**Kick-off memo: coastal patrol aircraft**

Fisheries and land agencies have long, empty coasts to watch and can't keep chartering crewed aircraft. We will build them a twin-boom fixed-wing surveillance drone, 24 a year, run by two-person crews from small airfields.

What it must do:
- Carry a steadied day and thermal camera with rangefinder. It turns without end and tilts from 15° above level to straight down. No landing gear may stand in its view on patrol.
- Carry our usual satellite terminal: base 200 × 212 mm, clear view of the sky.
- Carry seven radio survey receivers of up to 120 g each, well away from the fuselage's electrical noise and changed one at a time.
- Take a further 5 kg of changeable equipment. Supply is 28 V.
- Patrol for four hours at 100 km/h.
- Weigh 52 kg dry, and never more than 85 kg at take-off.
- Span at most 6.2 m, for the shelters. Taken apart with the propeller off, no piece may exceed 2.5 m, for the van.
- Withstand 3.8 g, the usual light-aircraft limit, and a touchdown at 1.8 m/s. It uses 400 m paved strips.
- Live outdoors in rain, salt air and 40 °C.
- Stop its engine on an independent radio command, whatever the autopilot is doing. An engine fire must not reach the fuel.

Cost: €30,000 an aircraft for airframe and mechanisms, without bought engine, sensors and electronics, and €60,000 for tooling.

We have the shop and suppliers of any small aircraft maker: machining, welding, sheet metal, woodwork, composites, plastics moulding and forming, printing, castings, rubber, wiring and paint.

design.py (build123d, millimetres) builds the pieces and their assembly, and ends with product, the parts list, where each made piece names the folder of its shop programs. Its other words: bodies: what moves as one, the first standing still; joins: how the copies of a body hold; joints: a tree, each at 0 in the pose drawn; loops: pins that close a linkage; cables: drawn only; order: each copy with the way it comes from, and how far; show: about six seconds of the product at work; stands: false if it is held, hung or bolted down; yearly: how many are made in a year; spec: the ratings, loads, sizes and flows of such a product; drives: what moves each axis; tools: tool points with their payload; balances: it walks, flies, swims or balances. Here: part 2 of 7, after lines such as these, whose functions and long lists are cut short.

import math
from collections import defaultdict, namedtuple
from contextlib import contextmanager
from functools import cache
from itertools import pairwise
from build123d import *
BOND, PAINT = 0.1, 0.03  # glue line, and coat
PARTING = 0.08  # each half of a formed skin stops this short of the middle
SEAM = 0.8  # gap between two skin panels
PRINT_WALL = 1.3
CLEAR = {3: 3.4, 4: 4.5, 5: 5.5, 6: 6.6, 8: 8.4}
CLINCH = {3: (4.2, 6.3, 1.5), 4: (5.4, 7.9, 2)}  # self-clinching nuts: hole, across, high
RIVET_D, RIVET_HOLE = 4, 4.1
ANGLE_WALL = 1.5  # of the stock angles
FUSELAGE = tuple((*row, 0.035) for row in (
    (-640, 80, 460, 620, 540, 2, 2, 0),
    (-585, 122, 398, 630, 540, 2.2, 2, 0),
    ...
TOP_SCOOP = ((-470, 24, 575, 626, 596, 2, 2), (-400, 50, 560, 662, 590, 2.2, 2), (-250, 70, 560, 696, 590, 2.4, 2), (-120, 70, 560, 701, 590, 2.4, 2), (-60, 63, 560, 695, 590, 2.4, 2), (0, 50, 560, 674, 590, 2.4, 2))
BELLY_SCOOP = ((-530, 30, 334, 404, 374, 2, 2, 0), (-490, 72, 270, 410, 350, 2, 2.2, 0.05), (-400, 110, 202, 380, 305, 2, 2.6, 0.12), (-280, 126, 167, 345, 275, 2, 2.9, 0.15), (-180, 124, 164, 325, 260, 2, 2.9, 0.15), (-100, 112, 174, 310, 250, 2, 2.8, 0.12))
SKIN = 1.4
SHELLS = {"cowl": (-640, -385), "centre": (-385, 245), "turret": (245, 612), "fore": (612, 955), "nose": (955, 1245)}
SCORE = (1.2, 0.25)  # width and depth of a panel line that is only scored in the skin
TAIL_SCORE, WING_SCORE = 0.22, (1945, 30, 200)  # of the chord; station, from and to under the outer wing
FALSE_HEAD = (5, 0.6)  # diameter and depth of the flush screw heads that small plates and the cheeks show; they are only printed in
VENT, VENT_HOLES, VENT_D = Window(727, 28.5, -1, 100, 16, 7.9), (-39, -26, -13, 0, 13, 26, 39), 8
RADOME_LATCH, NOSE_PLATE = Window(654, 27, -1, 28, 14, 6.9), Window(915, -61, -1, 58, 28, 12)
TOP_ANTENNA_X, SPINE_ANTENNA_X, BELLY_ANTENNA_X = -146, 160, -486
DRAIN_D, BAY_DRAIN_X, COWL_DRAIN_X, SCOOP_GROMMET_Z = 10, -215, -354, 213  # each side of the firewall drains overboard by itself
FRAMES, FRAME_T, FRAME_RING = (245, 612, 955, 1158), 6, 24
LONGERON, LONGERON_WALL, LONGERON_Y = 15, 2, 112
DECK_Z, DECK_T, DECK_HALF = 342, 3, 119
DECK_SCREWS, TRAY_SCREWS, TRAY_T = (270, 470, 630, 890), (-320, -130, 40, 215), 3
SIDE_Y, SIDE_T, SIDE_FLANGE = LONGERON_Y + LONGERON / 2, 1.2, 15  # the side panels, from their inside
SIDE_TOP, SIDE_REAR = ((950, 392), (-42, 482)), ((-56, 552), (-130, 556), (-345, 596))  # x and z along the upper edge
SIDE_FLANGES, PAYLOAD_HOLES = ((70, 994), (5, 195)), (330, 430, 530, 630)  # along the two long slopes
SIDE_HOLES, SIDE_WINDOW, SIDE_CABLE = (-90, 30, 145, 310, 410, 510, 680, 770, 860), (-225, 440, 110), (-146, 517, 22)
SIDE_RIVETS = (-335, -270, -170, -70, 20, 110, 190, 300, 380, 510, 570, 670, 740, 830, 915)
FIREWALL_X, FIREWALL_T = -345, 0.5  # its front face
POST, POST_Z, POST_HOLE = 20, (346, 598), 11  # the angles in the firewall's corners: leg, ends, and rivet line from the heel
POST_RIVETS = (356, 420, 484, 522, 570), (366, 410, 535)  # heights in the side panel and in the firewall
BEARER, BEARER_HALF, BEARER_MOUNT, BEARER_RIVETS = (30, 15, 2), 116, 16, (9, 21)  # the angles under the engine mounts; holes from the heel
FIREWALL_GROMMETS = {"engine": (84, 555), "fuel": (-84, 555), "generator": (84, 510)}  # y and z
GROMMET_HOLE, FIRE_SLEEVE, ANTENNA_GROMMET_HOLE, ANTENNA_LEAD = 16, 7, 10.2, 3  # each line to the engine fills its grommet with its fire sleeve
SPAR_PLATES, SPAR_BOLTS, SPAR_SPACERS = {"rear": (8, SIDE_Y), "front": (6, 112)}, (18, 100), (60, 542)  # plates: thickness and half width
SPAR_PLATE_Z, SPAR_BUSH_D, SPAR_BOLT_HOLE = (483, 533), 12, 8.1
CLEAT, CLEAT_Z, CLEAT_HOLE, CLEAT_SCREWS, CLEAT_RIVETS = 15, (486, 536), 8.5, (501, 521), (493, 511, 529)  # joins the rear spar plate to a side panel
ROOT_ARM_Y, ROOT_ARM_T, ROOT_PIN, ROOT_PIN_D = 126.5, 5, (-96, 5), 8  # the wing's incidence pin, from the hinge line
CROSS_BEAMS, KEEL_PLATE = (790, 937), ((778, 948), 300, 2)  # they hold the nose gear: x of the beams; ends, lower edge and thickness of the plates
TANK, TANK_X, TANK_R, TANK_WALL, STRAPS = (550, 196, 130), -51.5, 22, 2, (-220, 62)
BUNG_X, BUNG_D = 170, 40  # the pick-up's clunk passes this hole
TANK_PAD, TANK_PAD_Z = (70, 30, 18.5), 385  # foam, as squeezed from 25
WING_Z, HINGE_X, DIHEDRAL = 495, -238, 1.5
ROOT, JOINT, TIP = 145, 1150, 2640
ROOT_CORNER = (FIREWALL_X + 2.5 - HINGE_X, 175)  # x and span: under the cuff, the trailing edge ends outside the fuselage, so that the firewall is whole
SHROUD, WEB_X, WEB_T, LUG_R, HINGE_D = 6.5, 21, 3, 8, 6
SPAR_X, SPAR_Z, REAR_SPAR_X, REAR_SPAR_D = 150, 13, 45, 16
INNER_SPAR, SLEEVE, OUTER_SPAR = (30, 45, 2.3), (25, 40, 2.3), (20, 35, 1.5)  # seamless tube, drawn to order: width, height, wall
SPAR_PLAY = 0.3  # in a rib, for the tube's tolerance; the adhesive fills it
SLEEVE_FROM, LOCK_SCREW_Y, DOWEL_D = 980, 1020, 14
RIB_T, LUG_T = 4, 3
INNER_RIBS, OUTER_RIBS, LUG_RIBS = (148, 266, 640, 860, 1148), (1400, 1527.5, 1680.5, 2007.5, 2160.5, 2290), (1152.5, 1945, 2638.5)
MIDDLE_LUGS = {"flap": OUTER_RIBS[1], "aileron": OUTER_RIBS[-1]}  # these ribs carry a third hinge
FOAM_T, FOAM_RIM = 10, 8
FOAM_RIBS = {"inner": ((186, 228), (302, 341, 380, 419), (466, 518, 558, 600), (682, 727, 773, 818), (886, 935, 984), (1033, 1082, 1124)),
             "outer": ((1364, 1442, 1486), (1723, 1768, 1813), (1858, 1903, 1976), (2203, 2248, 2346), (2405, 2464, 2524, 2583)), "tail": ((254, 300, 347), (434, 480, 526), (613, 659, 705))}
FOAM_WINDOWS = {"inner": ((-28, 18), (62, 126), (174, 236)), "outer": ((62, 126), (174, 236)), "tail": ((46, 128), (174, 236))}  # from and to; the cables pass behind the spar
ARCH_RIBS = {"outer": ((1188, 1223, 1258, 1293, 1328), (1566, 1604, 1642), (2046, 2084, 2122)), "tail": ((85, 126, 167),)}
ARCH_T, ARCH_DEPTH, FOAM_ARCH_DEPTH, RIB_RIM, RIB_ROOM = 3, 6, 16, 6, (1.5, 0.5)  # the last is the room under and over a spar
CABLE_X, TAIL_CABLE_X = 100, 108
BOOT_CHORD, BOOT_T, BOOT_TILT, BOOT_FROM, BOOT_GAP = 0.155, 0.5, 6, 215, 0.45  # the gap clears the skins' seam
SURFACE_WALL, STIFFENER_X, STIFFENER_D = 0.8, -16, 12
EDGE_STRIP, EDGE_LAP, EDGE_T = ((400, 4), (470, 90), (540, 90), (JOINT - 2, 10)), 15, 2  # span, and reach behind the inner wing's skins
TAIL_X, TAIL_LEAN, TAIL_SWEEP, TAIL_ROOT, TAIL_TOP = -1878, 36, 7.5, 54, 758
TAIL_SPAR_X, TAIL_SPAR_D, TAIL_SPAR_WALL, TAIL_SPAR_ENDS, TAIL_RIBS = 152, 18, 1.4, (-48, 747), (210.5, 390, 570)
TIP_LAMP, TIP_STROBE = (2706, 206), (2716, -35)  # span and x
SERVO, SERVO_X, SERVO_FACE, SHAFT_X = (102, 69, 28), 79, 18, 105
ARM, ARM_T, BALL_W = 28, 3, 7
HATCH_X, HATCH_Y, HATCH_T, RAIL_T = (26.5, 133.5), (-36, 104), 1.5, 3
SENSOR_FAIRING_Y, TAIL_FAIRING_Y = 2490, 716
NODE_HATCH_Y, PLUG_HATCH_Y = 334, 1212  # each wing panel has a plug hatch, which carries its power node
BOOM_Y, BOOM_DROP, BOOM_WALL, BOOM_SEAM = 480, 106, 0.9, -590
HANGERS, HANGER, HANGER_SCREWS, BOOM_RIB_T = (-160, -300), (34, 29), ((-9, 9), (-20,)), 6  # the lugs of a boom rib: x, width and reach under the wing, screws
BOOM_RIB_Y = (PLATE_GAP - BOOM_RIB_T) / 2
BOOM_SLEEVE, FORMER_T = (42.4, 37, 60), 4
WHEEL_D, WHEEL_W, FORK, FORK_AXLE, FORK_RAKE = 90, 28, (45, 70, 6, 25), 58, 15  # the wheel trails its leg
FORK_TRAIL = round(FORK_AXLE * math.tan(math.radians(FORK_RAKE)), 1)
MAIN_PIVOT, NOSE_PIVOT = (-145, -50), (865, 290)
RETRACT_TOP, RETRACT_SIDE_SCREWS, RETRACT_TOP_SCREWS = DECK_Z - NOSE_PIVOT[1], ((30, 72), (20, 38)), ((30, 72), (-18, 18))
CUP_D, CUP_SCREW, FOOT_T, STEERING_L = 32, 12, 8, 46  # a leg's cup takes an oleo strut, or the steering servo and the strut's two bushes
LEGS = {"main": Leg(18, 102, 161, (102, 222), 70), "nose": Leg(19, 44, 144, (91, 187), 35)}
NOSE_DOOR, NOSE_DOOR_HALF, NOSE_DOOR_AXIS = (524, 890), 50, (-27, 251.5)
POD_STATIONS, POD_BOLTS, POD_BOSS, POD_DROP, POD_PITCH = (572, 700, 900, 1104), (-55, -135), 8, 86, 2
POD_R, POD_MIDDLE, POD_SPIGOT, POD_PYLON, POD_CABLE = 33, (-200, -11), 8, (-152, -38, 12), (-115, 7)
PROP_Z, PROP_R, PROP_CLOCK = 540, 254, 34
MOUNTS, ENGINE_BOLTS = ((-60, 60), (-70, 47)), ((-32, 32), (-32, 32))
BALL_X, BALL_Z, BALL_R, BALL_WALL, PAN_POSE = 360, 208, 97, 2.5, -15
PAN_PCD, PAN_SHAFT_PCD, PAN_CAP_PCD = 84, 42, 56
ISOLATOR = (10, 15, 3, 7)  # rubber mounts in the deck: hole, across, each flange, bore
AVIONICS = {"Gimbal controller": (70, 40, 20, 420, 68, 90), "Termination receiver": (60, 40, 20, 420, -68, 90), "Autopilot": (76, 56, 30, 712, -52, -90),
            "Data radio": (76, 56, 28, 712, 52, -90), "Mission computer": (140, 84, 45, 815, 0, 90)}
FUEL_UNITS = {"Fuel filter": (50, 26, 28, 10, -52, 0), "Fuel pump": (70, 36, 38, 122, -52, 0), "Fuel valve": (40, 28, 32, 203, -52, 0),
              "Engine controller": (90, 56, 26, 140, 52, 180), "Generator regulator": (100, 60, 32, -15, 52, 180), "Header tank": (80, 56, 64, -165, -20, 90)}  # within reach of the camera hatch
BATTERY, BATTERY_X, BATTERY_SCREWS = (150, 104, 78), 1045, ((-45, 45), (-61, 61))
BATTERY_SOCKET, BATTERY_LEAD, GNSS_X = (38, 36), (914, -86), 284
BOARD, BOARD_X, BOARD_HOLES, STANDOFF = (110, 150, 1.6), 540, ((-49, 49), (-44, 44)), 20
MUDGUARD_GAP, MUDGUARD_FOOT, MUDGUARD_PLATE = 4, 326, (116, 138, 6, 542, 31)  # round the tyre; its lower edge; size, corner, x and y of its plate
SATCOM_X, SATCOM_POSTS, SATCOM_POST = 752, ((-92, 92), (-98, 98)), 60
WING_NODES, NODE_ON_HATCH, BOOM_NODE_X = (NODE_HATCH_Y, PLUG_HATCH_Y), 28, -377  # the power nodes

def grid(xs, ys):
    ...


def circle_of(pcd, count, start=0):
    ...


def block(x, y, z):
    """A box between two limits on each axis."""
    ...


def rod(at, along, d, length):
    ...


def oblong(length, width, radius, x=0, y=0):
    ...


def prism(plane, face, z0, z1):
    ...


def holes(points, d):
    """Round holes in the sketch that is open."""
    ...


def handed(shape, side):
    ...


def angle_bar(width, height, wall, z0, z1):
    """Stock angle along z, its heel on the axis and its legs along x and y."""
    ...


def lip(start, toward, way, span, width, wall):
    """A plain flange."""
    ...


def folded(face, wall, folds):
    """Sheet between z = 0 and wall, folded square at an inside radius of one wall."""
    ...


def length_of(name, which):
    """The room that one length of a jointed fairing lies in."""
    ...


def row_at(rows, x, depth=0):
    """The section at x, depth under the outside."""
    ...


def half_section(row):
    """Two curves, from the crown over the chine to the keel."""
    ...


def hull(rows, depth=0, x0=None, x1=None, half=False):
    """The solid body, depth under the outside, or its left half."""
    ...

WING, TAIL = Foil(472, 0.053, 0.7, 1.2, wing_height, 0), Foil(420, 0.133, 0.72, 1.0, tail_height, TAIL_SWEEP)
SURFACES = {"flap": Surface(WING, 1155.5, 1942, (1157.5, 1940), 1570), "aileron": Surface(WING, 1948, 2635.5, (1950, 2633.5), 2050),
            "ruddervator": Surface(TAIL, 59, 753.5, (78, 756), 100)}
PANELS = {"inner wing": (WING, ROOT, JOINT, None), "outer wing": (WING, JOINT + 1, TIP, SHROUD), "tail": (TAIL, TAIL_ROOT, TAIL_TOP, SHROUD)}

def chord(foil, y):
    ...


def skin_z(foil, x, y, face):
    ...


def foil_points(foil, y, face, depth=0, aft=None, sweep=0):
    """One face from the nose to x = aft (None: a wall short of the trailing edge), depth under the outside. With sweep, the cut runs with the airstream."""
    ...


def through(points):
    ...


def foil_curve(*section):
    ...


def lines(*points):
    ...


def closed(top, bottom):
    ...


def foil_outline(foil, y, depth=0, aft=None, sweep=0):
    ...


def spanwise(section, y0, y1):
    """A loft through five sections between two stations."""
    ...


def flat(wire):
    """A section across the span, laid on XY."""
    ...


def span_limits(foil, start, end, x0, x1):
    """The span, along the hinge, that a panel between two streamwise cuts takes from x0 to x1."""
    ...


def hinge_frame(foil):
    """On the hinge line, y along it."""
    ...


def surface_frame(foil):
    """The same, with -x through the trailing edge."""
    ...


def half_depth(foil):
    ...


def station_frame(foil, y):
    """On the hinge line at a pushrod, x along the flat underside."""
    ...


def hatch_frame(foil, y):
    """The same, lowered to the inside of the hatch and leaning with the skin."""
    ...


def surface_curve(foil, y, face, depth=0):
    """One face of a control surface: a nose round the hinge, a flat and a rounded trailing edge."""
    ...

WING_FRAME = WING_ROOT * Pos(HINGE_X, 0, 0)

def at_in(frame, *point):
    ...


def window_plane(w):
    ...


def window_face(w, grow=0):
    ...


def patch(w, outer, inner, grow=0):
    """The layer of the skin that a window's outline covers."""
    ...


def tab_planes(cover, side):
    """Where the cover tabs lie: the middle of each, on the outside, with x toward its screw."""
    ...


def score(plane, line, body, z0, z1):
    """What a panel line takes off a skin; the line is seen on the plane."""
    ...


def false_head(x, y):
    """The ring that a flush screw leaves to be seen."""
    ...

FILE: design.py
@cache
def make_skin_plate(w, proud):
    """A small plate bonded on the skin."""
    with BuildPart() as plate:
        add(window_plane(w).location.inverse() * patch(w, -proud, -BOND))
        if w is VENT:
            add(prism(Plane.XY, window_face(w, -3), -8, 6), mode=Mode.SUBTRACT)
        else:
            heads = [prism(Plane.XY, false_head(end * (w.length / 2 - 8), 0), -8, 6) for end in (-1, 1)[:1 + (w is NOSE_PLATE)]]
            add([head - window_plane(w).location.inverse() * patch(w, FALSE_HEAD[1] - proud, 3) for head in heads], mode=Mode.SUBTRACT)
    return plate.part


def make_antenna_pad():
    """A doubler under the spine, across the seam, that takes the antenna's spigot"""
    x, z = SPINE_ANTENNA_X, row_at(FUSELAGE, SPINE_ANTENNA_X).z1 - 9
    with BuildPart() as pad:
        add(block((x - 25, x + 25), (-16, 16), (z, z + 12)) & hull(FUSELAGE, SKIN + BOND, x - 30, x + 30))
        add(rod((x, 0, z), (0, 0, 1), 10.2, 12), mode=Mode.SUBTRACT)
    return pad.part


def antenna_seat(top):
    """Where a blade antenna stands on a scoop: z out of the pad."""
    if top:
        return Plane((TOP_ANTENNA_X, 0, row_at(TOP_SCOOP, TOP_ANTENNA_X).z1 + 2))
    return Plane((BELLY_ANTENNA_X, 0, row_at(BELLY_SCOOP, BELLY_ANTENNA_X).z0 - 28), x_dir=(1, 0, 0), z_dir=(0, 0, -1))


@cache
def whole_scoop(top):
    """An air scoop, open at the front, with the pad of its antenna; its rim follows the fuselage."""
    rows, seat = TOP_SCOOP if top else BELLY_SCOOP, antenna_seat(top)
    x0, x1 = rows[0][0], rows[-1][0]
    with BuildPart() as scoop:
        add(hull(rows))
        add(prism(seat, Face(Wire([Edge.make_ellipse(35 if top else 27, 11)])), -12 if top else -62, 0))
        add(hull(rows, SKIN, x0 + 5, x1 + 2), mode=Mode.SUBTRACT)
        add(seat * rod((0, 0, -45), (0, 0, 1), 10.2, 46), mode=Mode.SUBTRACT)
        if top:  # the lip leans back
            add(Pos(x1, 0, 610) * Rot(0, -18, 0) * block((0, 80), (-90, 90), (-90, 120)), mode=Mode.SUBTRACT)
        else:
            add([rod((x, 0, row_at(rows, x).z0 - 6), (0, 0, 1), DRAIN_D, 14) for x in (BAY_DRAIN_X, COWL_DRAIN_X)], mode=Mode.SUBTRACT)
        add(hull(FUSELAGE, -BOND, x0 - 20, x1 + 20), mode=Mode.SUBTRACT)
    return scoop.solids().sort_by(SortBy.VOLUME)[-1]


@cache
def make_top_scoop(which):
    with BuildPart() as length:
        add(whole_scoop(True) & (length_of("top scoop", which) & block((SHELLS["cowl"][1] + SEAM / 2, 100), (-100, 100), (500, 800))))
    return length.part


@cache
def make_top_scoop_tail(side):
    """Comes off with its half of the cowl."""
    with BuildPart() as tail:
        add(handed(whole_scoop(True) & block((-500, SHELLS["cowl"][1] - SEAM / 2), (BOND, 100), (500, 800)), side))
    return tail.part


@cache
def make_belly_scoop(which, side):
    """The rear halves come off with the cowls, and the left one has the antenna's pad."""
    room = length_of("belly scoop", which) & block((-600, SHELLS["cowl"][1] - SEAM if which == "rear" else 0), (BOND / 2, 200), (100, 500))
    if which == "rear":
        pad = prism(antenna_seat(False), Face(Wire([Edge.make_ellipse(30 - side * 0.2, 14 - side * 0.2)])), -70, 5)
        room = room + pad if side > 0 else room - pad
    with BuildPart() as length:
        add(handed(whole_scoop(False) & room, side))
    return length.part


@cache
def whole_collar():
    axis, x0, x1 = ((BALL_X, 0, 190), (0, 0, 1)), BALL_X - 125, BALL_X + 125
    outside = hull(FUSELAGE, -4, x0, x1)
    with BuildPart() as collar:
        add(rod(*axis, 2 * BALL_R + 20, 110) & outside)
        add(hull(FUSELAGE, -BOND, x0 - 5, x1 + 5) - rod(*axis, 2 * BALL_R + 7.4, 120), mode=Mode.SUBTRACT)
        add(rod(*axis, 2 * BALL_R + 4, 120), mode=Mode.SUBTRACT)
        add(block((x0, x1), (-130, 130), (282, 320)), mode=Mode.SUBTRACT)
    return collar.part


@cache
def make_turret_collar(turn):
    """A third of the ring round the camera ball, jointed"""
    with BuildPart() as third:
        add(whole_collar() & Pos(BALL_X, 0, 180) * Rot(0, 0, turn - 59.97) * Solid.make_cylinder(150, 150, angle=119.94))
    return third.part


@cache
def make_nose_cap():
    with BuildPart() as cap:
        with BuildSketch(Plane.XZ):
            with BuildLine():
                Polyline((13, 34), (7.1, 34), (7.1, 12), (27, -2), (27, -4), (30, -4), (30, 0), (33, 0))
                ThreePointArc((33, 0), (26.5, 19), (13, 34))
            make_face()
        revolve(axis=Axis.Z)
    return cap.part


PROBE_SOCKET = ((7, -20), (7, 0), (12.5, 0), (10, 26)), ((4, -20), (4, 4), (8.05, 4), (8.05, 26))  # outside and bore, as radius and z


@cache
def make_turning(profiles):
    """A turned piece from its outside and its bore, both rising in z."""
    outside, inside = profiles
    with BuildPart() as piece:
        with BuildSketch(Plane.XZ):
            Polygon(*outside, *(inside or ((0, outside[0][1]), (0, outside[-1][1])))[::-1], align=None)
        revolve(axis=Axis.Z)
    return piece.part


# ---------------------------------------------------------------- inside the fuselage

def frame_face(x, thickness, depth, rows=FUSELAGE):
    """A body's section, depth under the outside on both faces of a frame; X is the aircraft's y, Y its z."""
    a, b = (row_at(rows, x + end * thickness / 2, depth) for end in (1, -1))
    left = half_section(row_at(rows, x)._replace(x=0, w=min(a.w, b.w), z0=max(a.z0, b.z0), z1=min(a.z1, b.z1)))
    return Face(Plane.YZ.to_local_coords(Wire(left + [e.mirror(Plane.XZ) for e in left[::-1]])))


def longeron_notches():
    """For a longeron with its side panel and rivet heads."""
    inside, outside = LONGERON_Y - LONGERON / 2 - BOND / 2, SIDE_Y + SIDE_T + 2
    with Locations(*grid(((inside + outside) / 2, -(inside + outside) / 2), (DECK_Z - LONGERON / 2,))):
        Rectangle(outside - inside, LONGERON + BOND, mode=Mode.SUBTRACT)


def side_top(x):
    """Height of a side panel ahead of the wing."""
    (x0, z0), (x1, z1) = SIDE_TOP
    return z0 + (z1 - z0) * (x - x0) / (x1 - x0)


def spar_bolts():
    """y and z of the four wing bolts."""
    return [(side * p.Y, p.Z) for p in (at_in(WING_FRAME, 0, y, SPAR_Z) for y in SPAR_BOLTS) for side in (1, -1)]


@cache
def make_frame(x):
    with BuildPart() as frame:
        with BuildSketch():
            add(frame_face(x, FRAME_T, SKIN + (BOND / 3 if x == FRAMES[2] else BOND)))  # the nose tapers, so the glue line behind the third frame's edge is wider
            add(frame_face(x, FRAME_T, FRAME_RING - 8 * (x == FRAMES[-1])) & oblong(400, 400, 1, 0, DECK_Z + 200), mode=Mode.SUBTRACT)
            if x == FRAMES[0]:  # the sill that stops the tank
                add(oblong(TANK_PAD[0] + 20, 2 * (TANK_PAD_Z - DECK_Z) + TANK_PAD[1] + 4, 8, 0, DECK_Z))
            if x < FRAMES[-1]:
                longeron_notches()
            if x < SIDE_TOP[0][0]:  # the side panels pass with their flanges
                add([oblong(24, side_top(x) + 5 - DECK_Z, 0.5, side * (SIDE_Y + SIDE_FLANGE - 11), (side_top(x) + 5 + DECK_Z) / 2) for side in (1, -1)], mode=Mode.SUBTRACT)
            if x == SHELLS["nose"][0]:  # and the tabs of the nose cone
                add([oblong(40, 19, 3, side * (p.Y + 13), p.Z) for p in (tab.origin - tab.z_dir * 3 for tab in tab_planes("nose", 1)) for side in (1, -1)], mode=Mode.SUBTRACT)
            if NOSE_DOOR[0] < x < NOSE_DOOR[1]:  # the nose gear's bay
                with Locations((0, DECK_Z - 70)):
                    Rectangle(2 * NOSE_DOOR_HALF + 12, 150, mode=Mode.SUBTRACT)
            else:
                with Locations((0, DECK_Z - 42)):
                    SlotOverall(*((130, 44) if x < FRAMES[-1] else (44, 24)), mode=Mode.SUBTRACT)
        extrude(amount=FRAME_T / 2, both=True)
    return frame.part


SPAR_FACES = {"rear": HINGE_X + SPAR_X - INNER_SPAR[0] / 2, "front": HINGE_X + SPAR_X + INNER_SPAR[0] / 2}
SPAR_BACK = SPAR_FACES["rear"] - SPAR_PLATES["rear"][0]
MIDDLE_FORMER_X = SPAR_BACK - FORMER_T / 2


@cache
def make_belly_former():
    """Holds the centre shells under the wing; the wiring passes through its windows."""
    outside = SIDE_Y + SIDE_T + BOND
    with BuildPart() as former:
        with BuildSketch():
            add(frame_face(MIDDLE_FORMER_X, FORMER_T, SKIN + BOND))
            with Locations((0, DECK_Z - LONGERON - BOND)):
                Rectangle(2 * outside, 400, align=(Align.CENTER, Align.MIN), mode=Mode.SUBTRACT)
            add([oblong(400, 200, 1, 0, 565), oblong(230, 86, 40, 0, 268)] + [oblong(22, 100, 10, side * 140, 400) for side in (1, -1)], mode=Mode.SUBTRACT)
            holes([(0, round(row_at(FUSELAGE, MIDDLE_FORMER_X).z0) + 3)], 16)  # what leaks runs through here to the vent
        extrude(amount=FORMER_T / 2, both=True)
    return former.part


@cache
def make_roof_former():
    """Bonded behind the spar plate; holds the centre shells under the top scoop."""
    with BuildPart() as former:
        with BuildSketch():
            add(frame_face(MIDDLE_FORMER_X, FORMER_T, SKIN + BOND) & oblong(180, 120, 6, 0, 582))
            add(oblong(140, 30, 14, 0, 570), mode=Mode.SUBTRACT)
            holes(spar_spacers(), 8)
        extrude(amount=FORMER_T / 2, both=True)
    return former.part


def spar_spacers():
    return grid((SPAR_SPACERS[0], -SPAR_SPACERS[0]), SPAR_SPACERS[1:])


def cleat_screws():
    return grid((SIDE_Y - CLEAT_HOLE, CLEAT_HOLE - SIDE_Y), CLEAT_SCREWS)


@cache
def make_spar_plate(which):
    """The two of them carry the wing's bending across the middle. The bolts go in from the front, so the rear one is tapped."""
    (thickness, half), (low, high), (y, z), rear = SPAR_PLATES[which], SPAR_PLATE_Z, SPAR_SPACERS, which == "rear"
    left = [(half, CLEAT_Z[0]), (half, CLEAT_Z[1]), (y + 20, CLEAT_Z[1]), (y + 8, z + 9), (y - 8, z + 9), (y - 22, high)]
    with BuildPart() as plate:
        with BuildSketch():
            Polygon((0, low), *left, *[(-y, z) for y, z in left[::-1]], align=None)
            holes(spar_bolts(), 8 if rear else SPAR_BOLT_HOLE)
            holes(spar_spacers(), 6 if rear else CLEAR[6])
            holes(grid((y + 2, -y - 2), ((low + high) / 2 + 2,)), 28)
            if rear:
                holes(cleat_screws(), 4)
        extrude(amount=thickness / 2, both=True)
    return plate.part


@cache
def make_cleat():
    """X runs aft along the side panel, Y inward along the spar plate."""
    with BuildPart() as cleat:
        add(angle_bar(CLEAT, CLEAT, ANGLE_WALL, *CLEAT_Z))
        add([rod((CLEAT_HOLE, 0, z), (0, 1, 0), RIVET_HOLE, ANGLE_WALL) for z in CLEAT_RIVETS] + [rod((0, CLEAT_HOLE, z), (1, 0, 0), RIVET_HOLE, ANGLE_WALL) for z in CLEAT_SCREWS], mode=Mode.SUBTRACT)
    return cleat.part


def root_pin():
    """Where the wing's incidence pin passes the side panel."""
    return at_in(WING_FRAME, ROOT_PIN[0], SIDE_Y, ROOT_PIN[1])


def bearer_heels():
    return [PROP_Z + z - BEARER_MOUNT for z in MOUNTS[1]]


def bearer_rivets():
    return [heel + z for heel in bearer_heels() for z in BEARER_RIVETS]


def post_holes(side):
    """Point, direction and diameter. The post's X runs forward on the right side, and inward on the left."""
    along, across = ((0, 1, 0), (1, 0, 0))[::side]
    found = [(along, across, POST_HOLE, z, RIVET_HOLE) for z in POST_RIVETS[0]] + [(across, along, POST_HOLE, z, RIVET_HOLE) for z in (*POST_RIVETS[1], *bearer_rivets())]
    return [(Vector(leg) * out + Vector(0, 0, z), way, d) for leg, way, out, z, d in found + [(along, across, root_pin().X - FIREWALL_X, root_pin().Z, ROOT_PIN_D + 0.1)]]


@cache
def make_post(side):
    """Joins a side panel to the firewall, and doubles it at the incidence pin."""
    with BuildPart() as post:
        add(angle_bar(POST, POST, ANGLE_WALL, *POST_Z))
        add([rod(*hole, ANGLE_WALL) for hole in post_holes(side)], mode=Mode.SUBTRACT)
    return post.part


def bearer_holes():
    """Distance from the heel, distance from the middle, and diameter."""
    return [(BEARER_MOUNT, y, CLEAR[6]) for y in MOUNTS[0]] + [(x, y, RIVET_HOLE) for x, y in grid(BEARER_RIVETS, (SIDE_Y - POST_HOLE, POST_HOLE - SIDE_Y))]


@cache
def make_bearer():
    """Carries two engine mounts from post to post. X runs up the firewall, Y aft."""
    with BuildPart() as bearer:
        add(angle_bar(*BEARER, -BEARER_HALF, BEARER_HALF))
        add([rod((x, 0, z), (0, 1, 0), d, BEARER[2]) for x, z, d in bearer_holes()], mode=Mode.SUBTRACT)
    return bearer.part


@cache
def make_firewall():
    """Stainless, against fire, and bedded all round in fireproof sealant; posts and bearers take the engine's loads."""
    with BuildPart() as wall:
        with BuildSketch():
            add(frame_face(FIREWALL_X - FIREWALL_T / 2, FIREWALL_T, SKIN + BOND))
            holes(FIREWALL_GROMMETS.values(), GROMMET_HOLE)
            holes(grid((SIDE_Y - POST_HOLE, POST_HOLE - SIDE_Y), (*POST_RIVETS[1], *bearer_rivets())), RIVET_HOLE)
            holes([(y, PROP_Z + z) for y, z in grid(*MOUNTS)], CLEAR[6])
        extrude(amount=FIREWALL_T / 2, both=True)
    return wall.part


@cache
def make_scoop_wall():
    """Carries the firewall on down across the belly scoop."""
    x = FIREWALL_X - FIREWALL_T / 2
    with BuildPart() as wall:
        with BuildSketch():
            add(frame_face(x, FIREWALL_T, SKIN + BOND / 2, BELLY_SCOOP))
            add(frame_face(x, FIREWALL_T, -2.5 * BOND), mode=Mode.SUBTRACT)
            holes([(0, SCOOP_GROMMET_Z)], ANTENNA_GROMMET_HOLE)
        extrude(amount=FIREWALL_T / 2, both=True)
    return wall.part


def side_rivets():
    """x and z of a side panel's rivets in the longeron, the post and the cleat."""
    return grid(SIDE_RIVETS, (DECK_Z - LONGERON / 2,)), grid((FIREWALL_X + POST_HOLE,), POST_RIVETS[0]), grid((SPAR_BACK - CLEAT_HOLE,), CLEAT_RIVETS)


def side_sheet(side):
    """Web, wall and folds of a side panel. X is the aircraft's x, Y its z, and Z points to the right."""
    foot, spar = DECK_Z - LONGERON, at_in(WING_FRAME, SPAR_X, SIDE_Y, SPAR_Z)
    with BuildSketch() as web:
        Polygon((FIREWALL_X, foot), (SIDE_TOP[0][0], foot), *SIDE_TOP, (SIDE_TOP[1][0] - 3, SIDE_TOP[1][1]), *SIDE_REAR, align=None)
        holes([p for rivets in side_rivets() for p in rivets], RIVET_HOLE)
        for x in SIDE_HOLES:
            holes([(x, round((DECK_Z + side_top(x)) / 2))], 2 * round(0.33 * (side_top(x) - DECK_Z)))
        for x, z, d in (SIDE_WINDOW, SIDE_CABLE, (root_pin().X, root_pin().Z, ROOT_PIN_D + 0.2)):
            holes([(x, z)], d)
        add(oblong(INNER_SPAR[0] + 1, INNER_SPAR[1] + 1.2, 1, spar.X, spar.Z), mode=Mode.SUBTRACT)
    run = (Vector(SIDE_TOP[0]) - Vector(SIDE_TOP[1])).length
    top = lip(SIDE_TOP[1], SIDE_TOP[0], -side, [run - along for along in SIDE_FLANGES[0][::-1]], SIDE_FLANGE, SIDE_T)
    top = top._replace(outline=top.outline.cut(*(Pos(run - along, SIDE_FLANGE / 2 - SIDE_T) * Face(Wire.make_circle(CLEAR[4] / 2)) for along in PAYLOAD_HOLES)).face())
    slope = Vector(SIDE_REAR[1]) - Vector(SIDE_REAR[2])
    rear = lip(SIDE_REAR[2], SIDE_REAR[1], side, [slope.length - along for along in SIDE_FLANGES[1][::-1]], SIDE_FLANGE, SIDE_T)
    key = round(slope.length * (SIDE_REAR[1][0] - TRAY_SCREWS[0]) / slope.X, 1)  # a key reaches the tray's last screw through this hole
    rear = rear._replace(outline=rear.outline.cut(Pos(key, SIDE_FLANGE / 2 - SIDE_T) * Face(Wire.make_circle(CLEAR[4] / 2))).face())
    return web.face(), SIDE_T, (top, rear)


@cache
def make_side_panel(side):
    """Riveted and bonded to a longeron, it makes a deep beam from the engine to the nose gear; more equipment is screwed to its flange."""
    return folded(*side_sheet(side))


LONGERON_ENDS = (FIREWALL_X, FRAMES[2] + FRAME_T / 2)


@cache
def make_longeron(side):
    with BuildPart() as longeron:
        with BuildSketch(Plane.YZ.offset(LONGERON_ENDS[0])):
            Rectangle(LONGERON, LONGERON)
            Rectangle(LONGERON - 2 * LONGERON_WALL, LONGERON - 2 * LONGERON_WALL, mode=Mode.SUBTRACT)
        extrude(amount=LONGERON_ENDS[1] - LONGERON_ENDS[0])
        add([rod((x, 0, -LONGERON / 2), (0, 0, 1), d, LONGERON) for d, xs in ((4, DECK_SCREWS + TRAY_SCREWS), (CLEAR[4], CROSS_BEAMS)) for x in xs], mode=Mode.SUBTRACT)
        add([rod((x, 0, 0), (0, side, 0), RIVET_HOLE, LONGERON) for x in SIDE_RIVETS], mode=Mode.SUBTRACT)
    return longeron.part


def cross_beam_holes():
    return (LONGERON_Y, -LONGERON_Y, *RETRACT_TOP_SCREWS[1])


@cache
def make_cross_beam():
    """Takes the nose gear's load to the longerons."""
    with BuildPart() as beam:
        with BuildSketch(Plane.XZ):
            Rectangle(LONGERON, LONGERON)
            Rectangle(LONGERON - 2 * LONGERON_WALL, LONGERON - 2 * LONGERON_WALL, mode=Mode.SUBTRACT)
        extrude(amount=DECK_HALF, both=True)
        add([rod((0, y, -LONGERON / 2), (0, 0, 1), CLEAR[4], LONGERON) for y in cross_beam_holes()], mode=Mode.SUBTRACT)
    return beam.part


@cache
def make_keel_plate():
    """On each side of the nose gear's retract unit; takes its drag moment back to the rear cross beam. X is the aircraft's x, Y its z."""
    (x0, x1), foot, thickness = KEEL_PLATE
    with BuildPart() as plate:
        with BuildSketch():
            Polygon((x0, foot + 5), (NOSE_PIVOT[0], foot), (x1, foot), (x1, DECK_Z), (x0, DECK_Z), align=None)
            holes([(NOSE_PIVOT[0] + x, NOSE_PIVOT[1] + z) for x, z in grid(*RETRACT_SIDE_SCREWS)], CLEAR[4])
            holes(grid((CROSS_BEAMS[0] + 32, CROSS_BEAMS[0] + 66), (DECK_Z - 20,)), 20)
            with Locations((CROSS_BEAMS[0], DECK_Z - 1.5 * LONGERON)):
                Rectangle(LONGERON + BOND, LONGERON + BOND, mode=Mode.SUBTRACT)
        extrude(amount=thickness / 2, both=True)
    return plate.part


def unit_screws(length, width, height, x, y, turn):
    return [tuple(at_in(Pos(x, y) * Rot(0, 0, turn), end * (length / 2 + 5), 0, 0))[:2] for end in (1, -1)]


def about(x, points):
    return [(x + dx, y) for dx, y in points]


NOSE_WHEEL = (NOSE_PIVOT[0] - LEGS["nose"].strut[1] - LEGS["nose"].stroke - FOOT_T - FORK_AXLE, NOSE_PIVOT[1] + FORK_TRAIL)  # x and z when it is up
MUDGUARD_WINDOW = (WHEEL_D + 6, WHEEL_W + 14)
NOSE_BRACKETS = (NOSE_DOOR[0] - 24, NOSE_DOOR[1] + 8)  # x of the door's actuator and of its pin


def bracket_screws():
    return grid(NOSE_BRACKETS, (NOSE_DOOR_AXIS[0] - 22, NOSE_DOOR_AXIS[0] - 42))


@cache
def make_deck():
    """Carries turret, avionics, nose gear and batteries; the lower battery hangs through it."""
    x0, x1 = FRAMES[0] + FRAME_T / 2 + 1, FRAMES[-1] + FRAME_T / 2
    with BuildPart() as deck:
        with BuildSketch():
            edge = [(x0, DECK_HALF), (945, DECK_HALF), (951, 104), (1100, 72), (x1, 56)]
            Polygon(*[(x, -y) for x, y in edge], *edge[::-1], align=None)
            holes(grid(DECK_SCREWS + CROSS_BEAMS, (LONGERON_Y, -LONGERON_Y)), CLEAR[4])
            holes([(BALL_X, 0)], 66)
            holes(about(BALL_X, circle_of(PAN_PCD, 4, 45)), ISOLATOR[0])
            holes(about(NOSE_PIVOT[0], grid(*RETRACT_TOP_SCREWS)), CLEAR[4])
            holes(bracket_screws(), CLEAR[3])
            holes([p for unit in AVIONICS.values() for p in unit_screws(*unit)], 3)
            holes(about(BOARD_X, grid(*BOARD_HOLES)), 3)
            holes(about(BATTERY_X, grid(*BATTERY_SCREWS)), CLINCH[4][0])
            holes(about(SATCOM_X, grid(*SATCOM_POSTS)), CLEAR[4])
            add([oblong(*size) for size in ((50, 36, 12, 432), (30, 170, 12, 463), (82, 76, 14, 540, 12), (36, 170, 14, 618), (*MUDGUARD_WINDOW, 2, NOSE_WHEEL[0]), (84, 126, 14, 815),
                                            (26, 26, 12, *BATTERY_LEAD), (46, 50, 12, 900, 66), (BATTERY[0] + 10, BATTERY[1] + 2, 6, BATTERY_X - 3))], mode=Mode.SUBTRACT)
            add([oblong(length, width, 12, x, side * y) for length, width, x, y in ((60, 70, GNSS_X + 4, 64), (50, 44, 358, 76), (80, 66, 712, 52)) for side in (1, -1)] + [oblong(78, 32, 12, 542, 80)], mode=Mode.SUBTRACT)
        extrude(amount=DECK_T / 2, both=True)
    return deck.part


@cache
def make_mudguard():
    """A hood round the retracted nose wheel, on a plate that is bedded in sealant and shuts the deck's windows under the power board."""
    (x, z), wall = NOSE_WHEEL, PRINT_WALL
    hood = lambda gap: rod((x, -WHEEL_W / 2 - gap, z), (0, 1, 0), WHEEL_D + 2 * gap, WHEEL_W + 2 * gap)
    with BuildPart() as guard:
        with BuildSketch(Plane.XY.offset(DECK_Z + DECK_T)):
            add([oblong(*MUDGUARD_PLATE), oblong(MUDGUARD_WINDOW[0] + 8, MUDGUARD_WINDOW[1] + 8, 6, x)])
            holes(about(BOARD_X, grid(*BOARD_HOLES)), 7)
        extrude(amount=wall)
        add(hood(MUDGUARD_GAP + wall) & block((x - 60, x + 60), (-30, 30), (MUDGUARD_FOOT, z + 60)))
        add(hood(MUDGUARD_GAP), mode=Mode.SUBTRACT)
    return guard.part

@cache
def make_tank_tray():
    x0, x1 = FIREWALL_X + 5, FRAMES[0] - 6
    with BuildPart() as tray:
        with BuildSketch():
            add(oblong(x1 - x0, 2 * DECK_HALF, 4, (x0 + x1) / 2))
            holes(grid(TRAY_SCREWS, (LONGERON_Y, -LONGERON_Y)), CLEAR[4])
            holes([p for unit in FUEL_UNITS.values() for p in unit_screws(*unit)], 3)
            add([oblong(28, 4, 1, x, side * (TANK[1] / 2 + 1)) for x in STRAPS for side in (1, -1)], mode=Mode.SUBTRACT)
            add([oblong(length, 202, 10, x) for length, x in ((88, -282), (28, -187), (78, -118))], mode=Mode.SUBTRACT)
            add([oblong(length, width, 10, x, y) for length, x in ((106, -9), (144, 152)) for width, y in ((40, -81), (88, 0), (40, 81))], mode=Mode.SUBTRACT)
        extrude(amount=TRAY_T / 2, both=True)
    return tray.part


def tank_body(depth=0):
    with BuildPart() as body:
        Box(*(size - 2 * depth for size in TANK))
        fillet(body.edges(), TANK_R - depth)
    return body.solid()


@cache
def make_fuel_tank():
    """13 litres, near the centre of mass."""
    with BuildPart() as tank:
        add(tank_body())
        add(tank_body(TANK_WALL), mode=Mode.SUBTRACT)
        add(rod((BUNG_X - TANK_X, 0, TANK[2] / 2), (0, 0, -1), BUNG_D, 10), mode=Mode.SUBTRACT)
    return tank.part


# ---------------------------------------------------------------- wing and tail panels

def panel_span(name):
    foil, start, end, aft = PANELS[name]
    return span_limits(foil, start, end, SHROUD, foil.hinge * chord(foil, 15))


def surface_span(name):
    foil, start, end = SURFACES[name][:3]
    return span_limits(foil, start, end, -(1 - foil.hinge) * chord(foil, end), half_depth(foil) * chord(foil, start))


def swept_ends(foil, start, end, x0, x1, y0, y1):
    """The two wedges that come off a swept panel, so that its ends run with the airstream."""
    edge = lambda span, x: (x, span_limits(foil, span, span, x, x)[0])
    return [Face(Wire.make_polygon([edge(span, x0 - 15), edge(span, x1 + 15), (x1 + 15, y), (x0 - 15, y)])) for span, y in ((start, y0 - 16), (end, y1 + 16))] if foil.sweep else []


def panel_openings(name, face):
    """Outlines that are routed out of a skin, seen from above."""
    foil, start, end, aft = PANELS[name]
    found = []
    for y in [surface.servo for surface in SURFACES.values() if surface.foil is foil] + list(WING_NODES) * (foil is WING):
        if face < 0 and start < y < end:
            middle = at_in(hatch_frame(foil, y), sum(HATCH_X) / 2, sum(HATCH_Y) / 2, -1)
            opening = oblong(HATCH_X[1] - HATCH_X[0] + 1.4, HATCH_Y[1] - HATCH_Y[0] + 1.4, 5.7, middle.X, middle.Y)
            found.append(opening if y in WING_NODES else opening + oblong(50, 22, 3, 12, y))
    if name == "inner wing":
        found.append(oblong(60, 50, 3, ROOT_CORNER[0] - 30, ROOT_CORNER[1] - 25))
    if (name, face) == ("inner wing", -1):  # the boom ribs' lugs pass through, so that no screw clamps the skin
        found += [oblong(HANGER[0] + 7, BOOM_RIB_T + 1, 3, x - HINGE_X, BOOM_Y + y) for x, y in grid(HANGERS, (BOOM_RIB_Y, -BOOM_RIB_Y))]
    return found


def panel_holes(name, face):
    """x, y and diameter of the drilled holes in a skin."""
    if name == "outer wing" and face < 0:
        return [(CABLE_X, SENSOR_FAIRING_Y, 6)]
    if name != "inner wing" or face > 0:
        return []
    pods = [(x - HINGE_X, y, POD_BOSS + 1) for x, y in grid(POD_BOLTS, POD_STATIONS)] + [(POD_CABLE[0] - HINGE_X, y + POD_CABLE[1], 6) for y in POD_STATIONS]
    return pods + [(sum(HANGERS) / 2 - HINGE_X, BOOM_Y, 20), (SPAR_X, LOCK_SCREW_Y, 11)]


def panel_score(name, face):
    """The ends of the line behind a tail panel's leading edge, or of the one across the outer wing's underside."""
    foil, start, end = PANELS[name][:3]
    if (name, face) == ("outer wing", -1):
        return [(x, WING_SCORE[0]) for x in WING_SCORE[1:]]
    return [((foil.hinge - TAIL_SCORE) * chord(foil, y), y) for y in (start - 20, end - 18)] * (foil is TAIL)


def skin_section(foil, y, face, aft):
    outer, inner = foil_curve(foil, y, face, 0, aft), foil_curve(foil, y, face, foil.wall, aft)
    a, b = outer @ 1, inner @ 1
    if aft is None:  # the skin wraps round the trailing edge
        edge = b - Vector(foil.wall, 0, 0)
        rear = [Edge.make_three_point_arc(a, b + Vector(-1, 0, face).normalized() * foil.wall * (1 if face > 0 else 0.85), edge), *lines(edge, (edge.X, y, 0), (b.X, y, 0), b)]
    else:
        rear = lines(a, b)
    return Wire([outer, *rear, inner, *lines(inner @ 0, outer @ 0)])


@cache
def make_panel_skin(name, face, side):
    """The upper (face 1) or lower skin of a wing panel; the outer or inner skin of a tail panel."""
    foil, start, end, aft = PANELS[name]
    with BuildPart() as skin:
        add(spanwise(lambda y: skin_section(foil, y, face, aft), *panel_span(name)))
        split(bisect_by=Plane((0, 0, face * PARTING), z_dir=(0, 0, face)))
        for outline in panel_openings(name, face) + swept_ends(foil, start, end, SHROUD, foil.hinge * foil.root, *panel_span(name)):
            add(prism(Plane.XY, outline, -70, 70), mode=Mode.SUBTRACT)
        for x, y, d in panel_holes(name, face):
            add(rod((x, y, 0), (0, 0, face), d, 60), mode=Mode.SUBTRACT)
        if line := panel_score(name, face):
            add(score(Plane.XY, line, spanwise(lambda y: foil_outline(foil, y, SCORE[1], aft), start - TAIL_ROOT, end + 20), 0, 60 * face), mode=Mode.SUBTRACT)
        if side < 0:
            mirror(about=Plane.XZ, mode=Mode.REPLACE)
    return skin.part


def surface_openings(name, face):
    """The slots for the horn and for the middle hinge's lug."""
    horn = [oblong(22, 4, 1.9, -2, SURFACES[name].servo + (BALL_W + ARM_T) / 2)] * (face < 0)
    return horn + ([oblong(26, RIB_T + 1.6, 2.6, 15, MIDDLE_LUGS[name])] if name in MIDDLE_LUGS else [])


def surface_section(foil, y, face):
    outer, inner = surface_curve(foil, y, face), surface_curve(foil, y, face, SURFACE_WALL)
    return Wire([*outer, *lines(outer[2] @ 1, inner[2] @ 1), *inner[::-1], *lines(inner[0] @ 0, outer[0] @ 0)])


@cache
def make_surface_skin(name, face, side):
    foil, start, end = SURFACES[name][:3]
    with BuildPart() as skin:
        add(spanwise(lambda y: surface_section(foil, y, face), *surface_span(name)))
        split(bisect_by=Plane((0, 0, face * PARTING), z_dir=(0, 0, face)))
        for outline in surface_openings(name, face) + swept_ends(foil, start, end, -(1 - foil.hinge) * foil.root, 20, *surface_span(name)):
            add(prism(Plane.XY, outline, -40, 40), mode=Mode.SUBTRACT)
        if side < 0:
            mirror(about=Plane.XZ, mode=Mode.REPLACE)
    return skin.part


BOOTS = {"inner": (BOOT_FROM, JOINT - 8), "outer": (JOINT + 8, TIP - 8)}
BOOT_FRAME = Pos((WING.hinge - BOOT_CHORD) * WING.root, 0, 0) * Rot(0, 0, math.degrees(math.atan((WING.hinge - BOOT_CHORD) * WING.taper))) * Rot(0, BOOT_TILT, 0)


def boot_body(name, proud):
    """The wing's nose, grown by proud, in the boot's own frame and past its edges."""
    y0, y1 = BOOTS[name]
    return BOOT_FRAME.inverse() * Solid.make_loft([foil_outline(WING, y, -proud, (WING.hinge - BOOT_CHORD - 0.06) * chord(WING, y)) for y in (y0 - 25, y1 + 25)], ruled=True)


@cache
def make_boot(name, side):
    """The dark guard on the leading edge, against rain and grit; it is not heated"""
    sections = []
    for y in (BOOTS[name][0] - 25, BOOTS[name][1] + 25):
        (a, b), (c, d) = ([foil_curve(WING, y, face, -proud, (WING.hinge - BOOT_CHORD - 0.06) * chord(WING, y)) for face in (1, -1)] for proud in (BOND + BOOT_T, BOND))
        sections.append(Wire([a, *lines(a @ 1, c @ 1), c, d, *lines(d @ 1, b @ 1), b]))
    with BuildPart() as boot:
        add(handed(BOOT_FRAME.inverse() * Solid.make_loft(sections, ruled=True) & block((0, 120), BOOTS[name], (-80, 80)), side))
    return boot.part


def trailing_x(y):
    return (WING.hinge - 1) * chord(WING, y)


def edge_strip_plane():
    """In the flat underside of the wing."""
    origin, ahead, out = (Vector(x, y, skin_z(WING, x, y, -1)) for x, y in ((0, 0), (100, 0), (0, JOINT)))
    return Plane(origin, x_dir=ahead - origin, z_dir=(ahead - origin).cross(out - origin))


@cache
def make_edge_strip():
    """Carries the inner wing's trailing edge further aft; bonded under the lower skin."""
    with BuildPart() as strip:
        with BuildSketch():
            Polygon(*[(trailing_x(y) + EDGE_LAP, y) for y, reach in (EDGE_STRIP[0], EDGE_STRIP[-1])], *[(trailing_x(y) - reach, y) for y, reach in EDGE_STRIP[::-1]], align=None)
        extrude(amount=EDGE_T / 2, both=True)
    return strip.part


def grown_outline(foil, y, grow, at, sweep=0, nose=0, tail=0):
    """The full chord at y, grown all round and further at nose and tail, and drawn at span `at`."""
    return closed(*([Vector(p.X + nose * (1 - k / 28) ** 3 - (grow + foil.wall) * (k / 28) ** 4 - tail * (k / 28) ** 30, at, p.Z + face * tail * 0.3 * (k / 28) ** 30)
                     for k, p in enumerate(foil_points(foil, y, face, -grow, None, sweep))] for face in (1, -1)))


@cache
def whole_cuff():
    outside = Solid.make_loft([grown_outline(WING, ROOT, grow, y) for y, grow in ((140, 24), (165, 15), (182, 7), (196, 3.4), (210, 2))])
    return outside - spanwise(lambda y: grown_outline(WING, y, BOND, y, 0, 0.6, 1), 130, 220) - WING_FRAME.inverse() * hull(FUSELAGE, -0.3, -430, 140)


@cache
def make_root_cuff(which, side):
    """The front, rear, upper or lower length of the fillet between wing and fuselage; it ends at the cowl."""
    length, heights = {"upper": ("middle", (0, 100)), "lower": ("middle", (-60, 0))}.get(which, (which, (-60, 100)))
    with BuildPart() as cuff:
        add(handed(whole_cuff() & (length_of("cuff", length) & block((400, SHELLS["centre"][0] - HINGE_X + 0.5), (100, 250), heights)), side))
    return cuff.part


def tip_section(out, length, depth, rise, wall=0, aft=None):
    """The tip's section `out` beyond the panel, scaled in length and depth and raised."""
    return closed(*([Vector((p.X + 60) * length - 60, TIP + out, p.Z * depth + rise) for p in foil_points(WING, TIP, face, wall, aft)] for face in (1, -1)))


TIP_ROWS = ((BOND, 1, 1, 0), (30, 0.99, 1, 1), (60, 0.965, 0.95, 4), (82, 0.92, 0.78, 9), (96, 0.86, 0.52, 14), (103, 0.79, 0.2, 19))
TIP_WICK, TAIL_WICK = (-88, TIP + 14, 1), (-112, 46, 0)
TIP_BRAID, TAIL_BRAID = (Plane(Vector(at) + Vector(5.8, 0, lift), z_dir=(1, 0, lift / 20)) for at, lift in ((TIP_WICK, 1.5), (TAIL_WICK, 0)))  # each wick is bonded to the metal frame


def tip_lamp_plane(side):
    """The red lamp looks ahead from the nose of the left tip; the green one stands on top of the right"""
    return Plane((TIP_LAMP[1] + 14, TIP_LAMP[0] - 14, 7), z_dir=(3, 1, 0)) if side > 0 else Plane((TIP_LAMP[1] - 70, TIP_LAMP[0] - 36, 37), z_dir=(0, 0, 1))


STROBE_PLANE = Plane((TIP_STROBE[1], TIP_STROBE[0] + 22, 20), z_dir=(0, 1, 0))
STROBE_LEAD = Plane(STROBE_PLANE.origin - Vector(0, 12, 0), z_dir=(4, -5, -1))


@cache
def make_wing_tip(which, side):
    """A length of the hollow tip cap."""
    with BuildPart() as tip:
        add(Solid.make_loft([tip_section(*row) for row in TIP_ROWS]) & length_of("tip", which))
        add(Solid.make_loft([tip_section(*row, wall, -48) for row, wall in (((-1, 1, 1, 0), 5), ((6, 1, 1, 0), 1.6), (TIP_ROWS[1], 1.4), (TIP_ROWS[2], 1.6), (TIP_ROWS[3], 4))], ruled=True), mode=Mode.SUBTRACT)
        if which == "front":
            lamp = tip_lamp_plane(side)
            add(lamp * rod((0, 0, -8), (0, 0, 1), 22, 8))
            add([lamp * rod((0, 0, -24), (0, 0, 1), 10.2, 24), lamp * rod((0, 0, 0), (0, 0, 1), 30, 30)], mode=Mode.SUBTRACT)
        else:
            add(Solid.make_loft([tip_section(*row) for row in TIP_ROWS]) & block((-6, 6), (TIP, TIP + 2.5), (-30, 50)))  # the hinge rod's stop
            add([STROBE_PLANE * rod((0, 0, -14), (0, 0, 1), 6.2, 14), STROBE_PLANE * rod((0, 0, 0), (0, 0, 1), 30, 30)], mode=Mode.SUBTRACT)
            add(STROBE_LEAD * rod((0, 0, 0), (0, 0, 1), 4.5, 50), mode=Mode.SUBTRACT)
            add([Pos(TIP_WICK) * block((-30, 6), (-3.9, 3.9), (-12, 12)), TIP_BRAID * rod((0, 0, -2), (0, 0, 1), 2.5, 75)], mode=Mode.SUBTRACT)
        if side < 0:
            mirror(about=Plane.XZ, mode=Mode.REPLACE)
    return tip.part


# Ribs, spars and webs

def lightening(foil, y, xs, web=8):
    """Round holes in a rib, as large as its depth allows."""
    for x in xs:
        top, bottom = skin_z(foil, x, y, 1), skin_z(foil, x, y, -1)
        holes([(x, (top + bottom) / 2)], math.floor(top - bottom - 2 * web))


def spar_hole(spar, gap=SPAR_PLAY):
    with Locations((SPAR_X, SPAR_Z)):
        Rectangle(spar[0] + gap, spar[1] + gap, mode=Mode.SUBTRACT)


def rail_notch(foil, y):
    """A rib beside a servo is bonded on the hatch's rail, and takes the servo's loads."""
    for surface in SURFACES.values():
        if surface.foil is foil and HATCH_Y[0] - 10 < y - surface.servo < HATCH_Y[1] + 10:
            corners = [at_in(hatch_frame(foil, surface.servo), x, y - surface.servo, z) for x, z in ((HATCH_X[0], -9), (HATCH_X[1], -9), (HATCH_X[1], RAIL_T + BOND), (HATCH_X[0], RAIL_T + BOND))]
            Polygon(*[(p.X, p.Z) for p in corners], align=None, mode=Mode.SUBTRACT)


@cache
def make_inner_rib(y):
    with BuildPart() as rib:
        with BuildSketch():
            add(flat(foil_outline(WING, y + RIB_T / 2, WING.wall + BOND, ROOT_CORNER[0] + 2 if y < ROOT_CORNER[1] else -0.25 * chord(WING, y))))
            spar_hole(INNER_SPAR)
            holes([(REAR_SPAR_X, SPAR_Z)], REAR_SPAR_D + BOND)
            lightening(WING, y, (CABLE_X,))
            rib_windows(WING, y, ((-50, 20), (176, 300))[y == INNER_RIBS[-1]:], RIB_RIM + 2)  # the last rib stops the hinge rod
        extrude(amount=RIB_T / 2, both=True)
    return rib.part


def rib_windows(foil, y, windows, rim):
    """Four-sided windows in a rib, each between two x, a rim inside the skins."""
    for x0, x1 in windows:
        x1 = min(x1, round(foil.hinge * chord(foil, y)) - 24)
        corners = [(x, round(skin_z(foil, x, y, face) - face * (foil.wall + rim), 1)) for x, face in ((x0, -1), (x1, -1), (x1, 1), (x0, 1))]
        outline = Face(Wire.make_polygon(corners))
        add(outline.fillet_2d(3, outline.vertices()), mode=Mode.SUBTRACT)


def arch_opening(foil, y, depth, x0, floor=lambda x: -100):
    """Opens a rib over a hatch, and leaves an arch of that depth under the far skin."""
    x1 = HATCH_X[1] + 2
    curve = through([Vector(x, max(skin_z(foil, x, y, 1) - foil.wall - depth, floor(x))) for x in (x0 + (x1 - x0) * k / 4 for k in range(5))])
    add(Face(Wire([curve, *lines(curve @ 1, Vector(x1, -40), Vector(x0, -40), curve @ 0)])), mode=Mode.SUBTRACT)


def spar_slot(width, height, x, z, round_ends=False):
    """A spar's hole in a rib that serves several stations."""
    width, height, z = width + SPAR_PLAY, height + SPAR_PLAY + sum(RIB_ROOM), z + (RIB_ROOM[1] - RIB_ROOM[0]) / 2
    with Locations((x, z)):
        SlotOverall(height, width, rotation=90, mode=Mode.SUBTRACT) if round_ends else Rectangle(width, height, mode=Mode.SUBTRACT)


def main_spar_slot(panel):
    if panel == "tail":
        spar_slot(TAIL_SPAR_D, TAIL_SPAR_D, TAIL_SPAR_X, 0, True)
    else:
        spar_slot(*(INNER_SPAR if panel == "inner" else OUTER_SPAR)[:2], SPAR_X, SPAR_Z)


def foam_rib_end(panel, y):
    return round(-0.22 * chord(WING, y)) if panel == "inner" else WEB_X + WEB_T + 0.5


@cache
def make_foam_rib(panel, k):
    foil, stations = TAIL if panel == "tail" else WING, FOAM_RIBS[panel][k]
    y, over_hatch = stations[-1], panel == "inner" and stations[0] < NODE_HATCH_Y < stations[-1]
    with BuildPart() as rib:
        with BuildSketch():
            add(flat(foil_outline(foil, y + FOAM_T / 2, foil.wall + BOND / 2, foam_rib_end(panel, y))))
            main_spar_slot(panel)
            rib_windows(foil, y, FOAM_WINDOWS[panel][::1 + over_hatch], FOAM_RIM)
            if over_hatch:
                arch_opening(foil, y, FOAM_ARCH_DEPTH, HATCH_X[0] - 1)
            elif foil is WING and stations[0] < OUTER_RIBS[0]:
                spar_slot(*[REAR_SPAR_D if panel == "inner" else DOWEL_D] * 2, REAR_SPAR_X, SPAR_Z, True)
        extrude(amount=FOAM_T / 2, both=True)
    return rib.part


@cache
def make_arch_rib(panel, k):
    """A whole nose, and an arch from the spar to the rear web that holds the skin over a hatch."""
    foil, y = TAIL if panel == "tail" else WING, ARCH_RIBS[panel][k][-1]
    over_servo = lambda x: skin_z(foil, x, y, -1) + foil.wall + SERVO[2] + 0.8
    with BuildPart() as rib:
        with BuildSketch():
            add(flat(foil_outline(foil, y + ARCH_T / 2, foil.wall + BOND / 2, WEB_X + WEB_T)))
            main_spar_slot(panel)
            rib_windows(foil, y, ((168, 300),), RIB_RIM)
            arch_opening(foil, y, ARCH_DEPTH, WEB_X, over_servo)
        extrude(amount=ARCH_T / 2, both=True)
    return rib.part


def rib_seat(foil, stations, y, heel):
    """A rib of a group stands on the lower skin at x = heel, and is tipped up from there until it meets the upper skin."""
    spare = lambda x, face: face * (skin_z(foil, x, y, face) - skin_z(foil, x, stations[-1], face))
    tip = min(((spare(x, 1) + spare(heel, -1)) / (x - heel) for x in range(WEB_X + WEB_T, 225, 10) if x != heel), key=abs)
    z = SPAR_Z * (foil is WING)
    return Pos(heel, y, z - spare(heel, -1)) * Rot(0, -math.degrees(tip), 0) * Pos(-heel, 0, -z) * RIB


def skin_ribs(panel):
    """Station, piece and place of a panel's foam ribs and arches."""
    foil, word = (TAIL, "Tail") if panel == "tail" else (WING, "Wing")
    groups = [(f"{panel.capitalize()} foam rib {k}", stations, foam_rib_end(panel, stations[-1])) for k, stations in enumerate(FOAM_RIBS[panel], 1)]
    groups += [(f"{word} arch {k}", stations, round((0.52 if foil is WING else 0.42) * chord(foil, stations[-1]))) for k, stations in enumerate(ARCH_RIBS.get(panel, ()), 1)]
    return [(y, piece, rib_seat(foil, stations, y, heel)) for piece, stations, heel in groups for y in stations]


@cache
def make_root_arm():
    """Keyed on the spar; its pin sets the wing's incidence and passes the pitching moment to the fuselage."""
    (x, z), ahead, half = ROOT_PIN, SPAR_X + INNER_SPAR[0] / 2 + 9, INNER_SPAR[1] / 2 + 6
    with BuildPart() as arm:
        with BuildSketch():
            Polygon((x, z - 7), (CABLE_X, SPAR_Z - half + 1), (ahead, SPAR_Z - half + 1), (ahead, SPAR_Z + half), (CABLE_X - 20, SPAR_Z + half), (x, z + 7), align=None)
            with Locations(ROOT_PIN):
                Circle(8)
            spar_hole(INNER_SPAR, BOND)
            holes([ROOT_PIN], ROOT_PIN_D)  # H7, for the pin's shank
            for hole_x, hole_z, d in ((CABLE_X - 4, 16, 30), (52, 13, 32), (10, 11, 26), (-26, 9, 18), (-55, 7, 12)):
                holes([(hole_x, hole_z)], d)
        extrude(amount=ROOT_ARM_T / 2, both=True)
    return arm.part


@cache
def make_outer_rib(y):
    """A plywood rib, or an aluminium one at the end of a control surface; some carry the hinge rod on a lug."""
    thickness = LUG_T if y in LUG_RIBS else RIB_T
    with BuildPart() as rib:
        with BuildSketch():
            add(flat(foil_outline(WING, y + thickness / 2, WING.wall + BOND, WEB_X + WEB_T)))
            rail_notch(WING, y)
            if y in (*LUG_RIBS, *MIDDLE_LUGS.values()):
                axis = at_in(hinge_frame(WING), 0, y, 0).Z
                add(oblong(50, 2 * LUG_R, LUG_R - 0.1, 25 - LUG_R, axis))
                holes([(0, axis)], HINGE_D + 0.1)
            spar_hole(OUTER_SPAR)
            if y <= OUTER_RIBS[0]:
                holes([(REAR_SPAR_X, SPAR_Z)], DOWEL_D + BOND)
            if y in LUG_RIBS:
                rib_windows(WING, y, ((62 if y < OUTER_RIBS[0] else 46, 132), (168, 300)), RIB_RIM)
            else:
                lightening(WING, y, (CABLE_X,) if y <= OUTER_RIBS[0] else (56, CABLE_X), 8)
                rib_windows(WING, y, ((170, 300),), RIB_RIM + 1)
        extrude(amount=thickness / 2, both=True)
    return rib.part


TAIL_END_RIBS = (TAIL_ROOT + LUG_T / 2, TAIL_TOP - LUG_T / 2)


@cache
def make_tail_rib(y):
    """Plywood and square to the hinge, or an aluminium end rib that lies with the airstream and carries the hinge rod."""
    end = y in TAIL_END_RIBS
    thickness, slant = LUG_T if end else RIB_T, 0.56 * end
    slanted = lambda d, x: oblong(d + BOND + slant, d + BOND, d / 2, x)
    with BuildPart() as rib:
        with BuildSketch():
            add(flat(foil_outline(TAIL, y + thickness / 2, TAIL.wall + BOND, WEB_X + WEB_T, TAIL_SWEEP * end)))
            if end:
                add(oblong(50, 2 * LUG_R, LUG_R - 0.1, 25 - LUG_R))
                add(slanted(HINGE_D, 0), mode=Mode.SUBTRACT)
                add(slanted(TAIL_SPAR_D, TAIL_SPAR_X / math.cos(math.radians(TAIL_SWEEP))), mode=Mode.SUBTRACT)
                rib_windows(TAIL, y, ((46, 134), (172, 300)), RIB_RIM + 1)
            else:
                holes([(TAIL_SPAR_X, 0)], TAIL_SPAR_D + BOND)
                rail_notch(TAIL, y)
                lightening(TAIL, y, (60, TAIL_CABLE_X, 192), 7)
        extrude(amount=thickness / 2, both=True)
    return rib.part


@cache
def make_rear_web(name):
    """Closes a panel ahead of its control surfaces. X is the span."""
    foil, start, end, aft = PANELS[name]
    y0, y1 = span_limits(foil, start + LUG_T + BOND, end - LUG_T - BOND, WEB_X + WEB_T, WEB_X) if foil.sweep else (start, end)
    edge = lambda y, face: (y, skin_z(foil, WEB_X, y, face) - face * (foil.wall + BOND))
    with BuildPart() as web:
        with BuildSketch():
            Polygon(edge(y0, -1), edge(y1, -1), edge(y1, 1), edge(y0, 1), align=None)
            if foil is WING:
                for thickness, ribs in ((LUG_T, LUG_RIBS), (RIB_T, MIDDLE_LUGS.values())):
                    with Locations(*[(y, at_in(hinge_frame(WING), 0, y, 0).Z) for y in ribs]):
                        Rectangle(thickness + 0.3, 2 * LUG_R + 0.3, mode=Mode.SUBTRACT)
        extrude(amount=WEB_T / 2, both=True)
    return web.part


@cache
def make_surface_rib(name, y=None):
    """A plywood rib at y, bushed if it is at a hinge, or without y the aluminium rib that carries the horn."""
    foil, servo = SURFACES[name].foil, SURFACES[name].servo
    at, thickness = (servo + (BALL_W + ARM_T) / 2, ARM_T) if y is None else (y, RIB_T)
    top, bottom = (surface_curve(foil, at + thickness / 2, face, SURFACE_WALL + 1.5 * BOND) for face in (1, -1))
    with BuildPart() as rib:
        with BuildSketch():
            add(flat(Wire(top + bottom[::-1])) & oblong(120, 60, 1, 60 - 0.78 * (1 - foil.hinge) * chord(foil, at)))
            holes([(0, 0)], 8 if y in SURFACES[name].ribs or y and name in MIDDLE_LUGS else HINGE_D + 1)
            holes([(STIFFENER_X, 0)], STIFFENER_D + BOND)
            if y is None:
                pin = at_in(surface_frame(foil).inverse() * station_frame(foil, servo), 0, 0, -ARM)
                add(SlotCenterPoint((pin.X * 0.7, pin.Z * 0.7), (pin.X, pin.Z), 10, mode=Mode.PRIVATE))
                holes([(pin.X, pin.Z)], 3)
        extrude(amount=thickness / 2, both=True)
    return rib.part


SPAR_ENDS = {INNER_SPAR: (2, JOINT), SLEEVE: (SLEEVE_FROM, JOINT), OUTER_SPAR: (SLEEVE_FROM, TIP)}
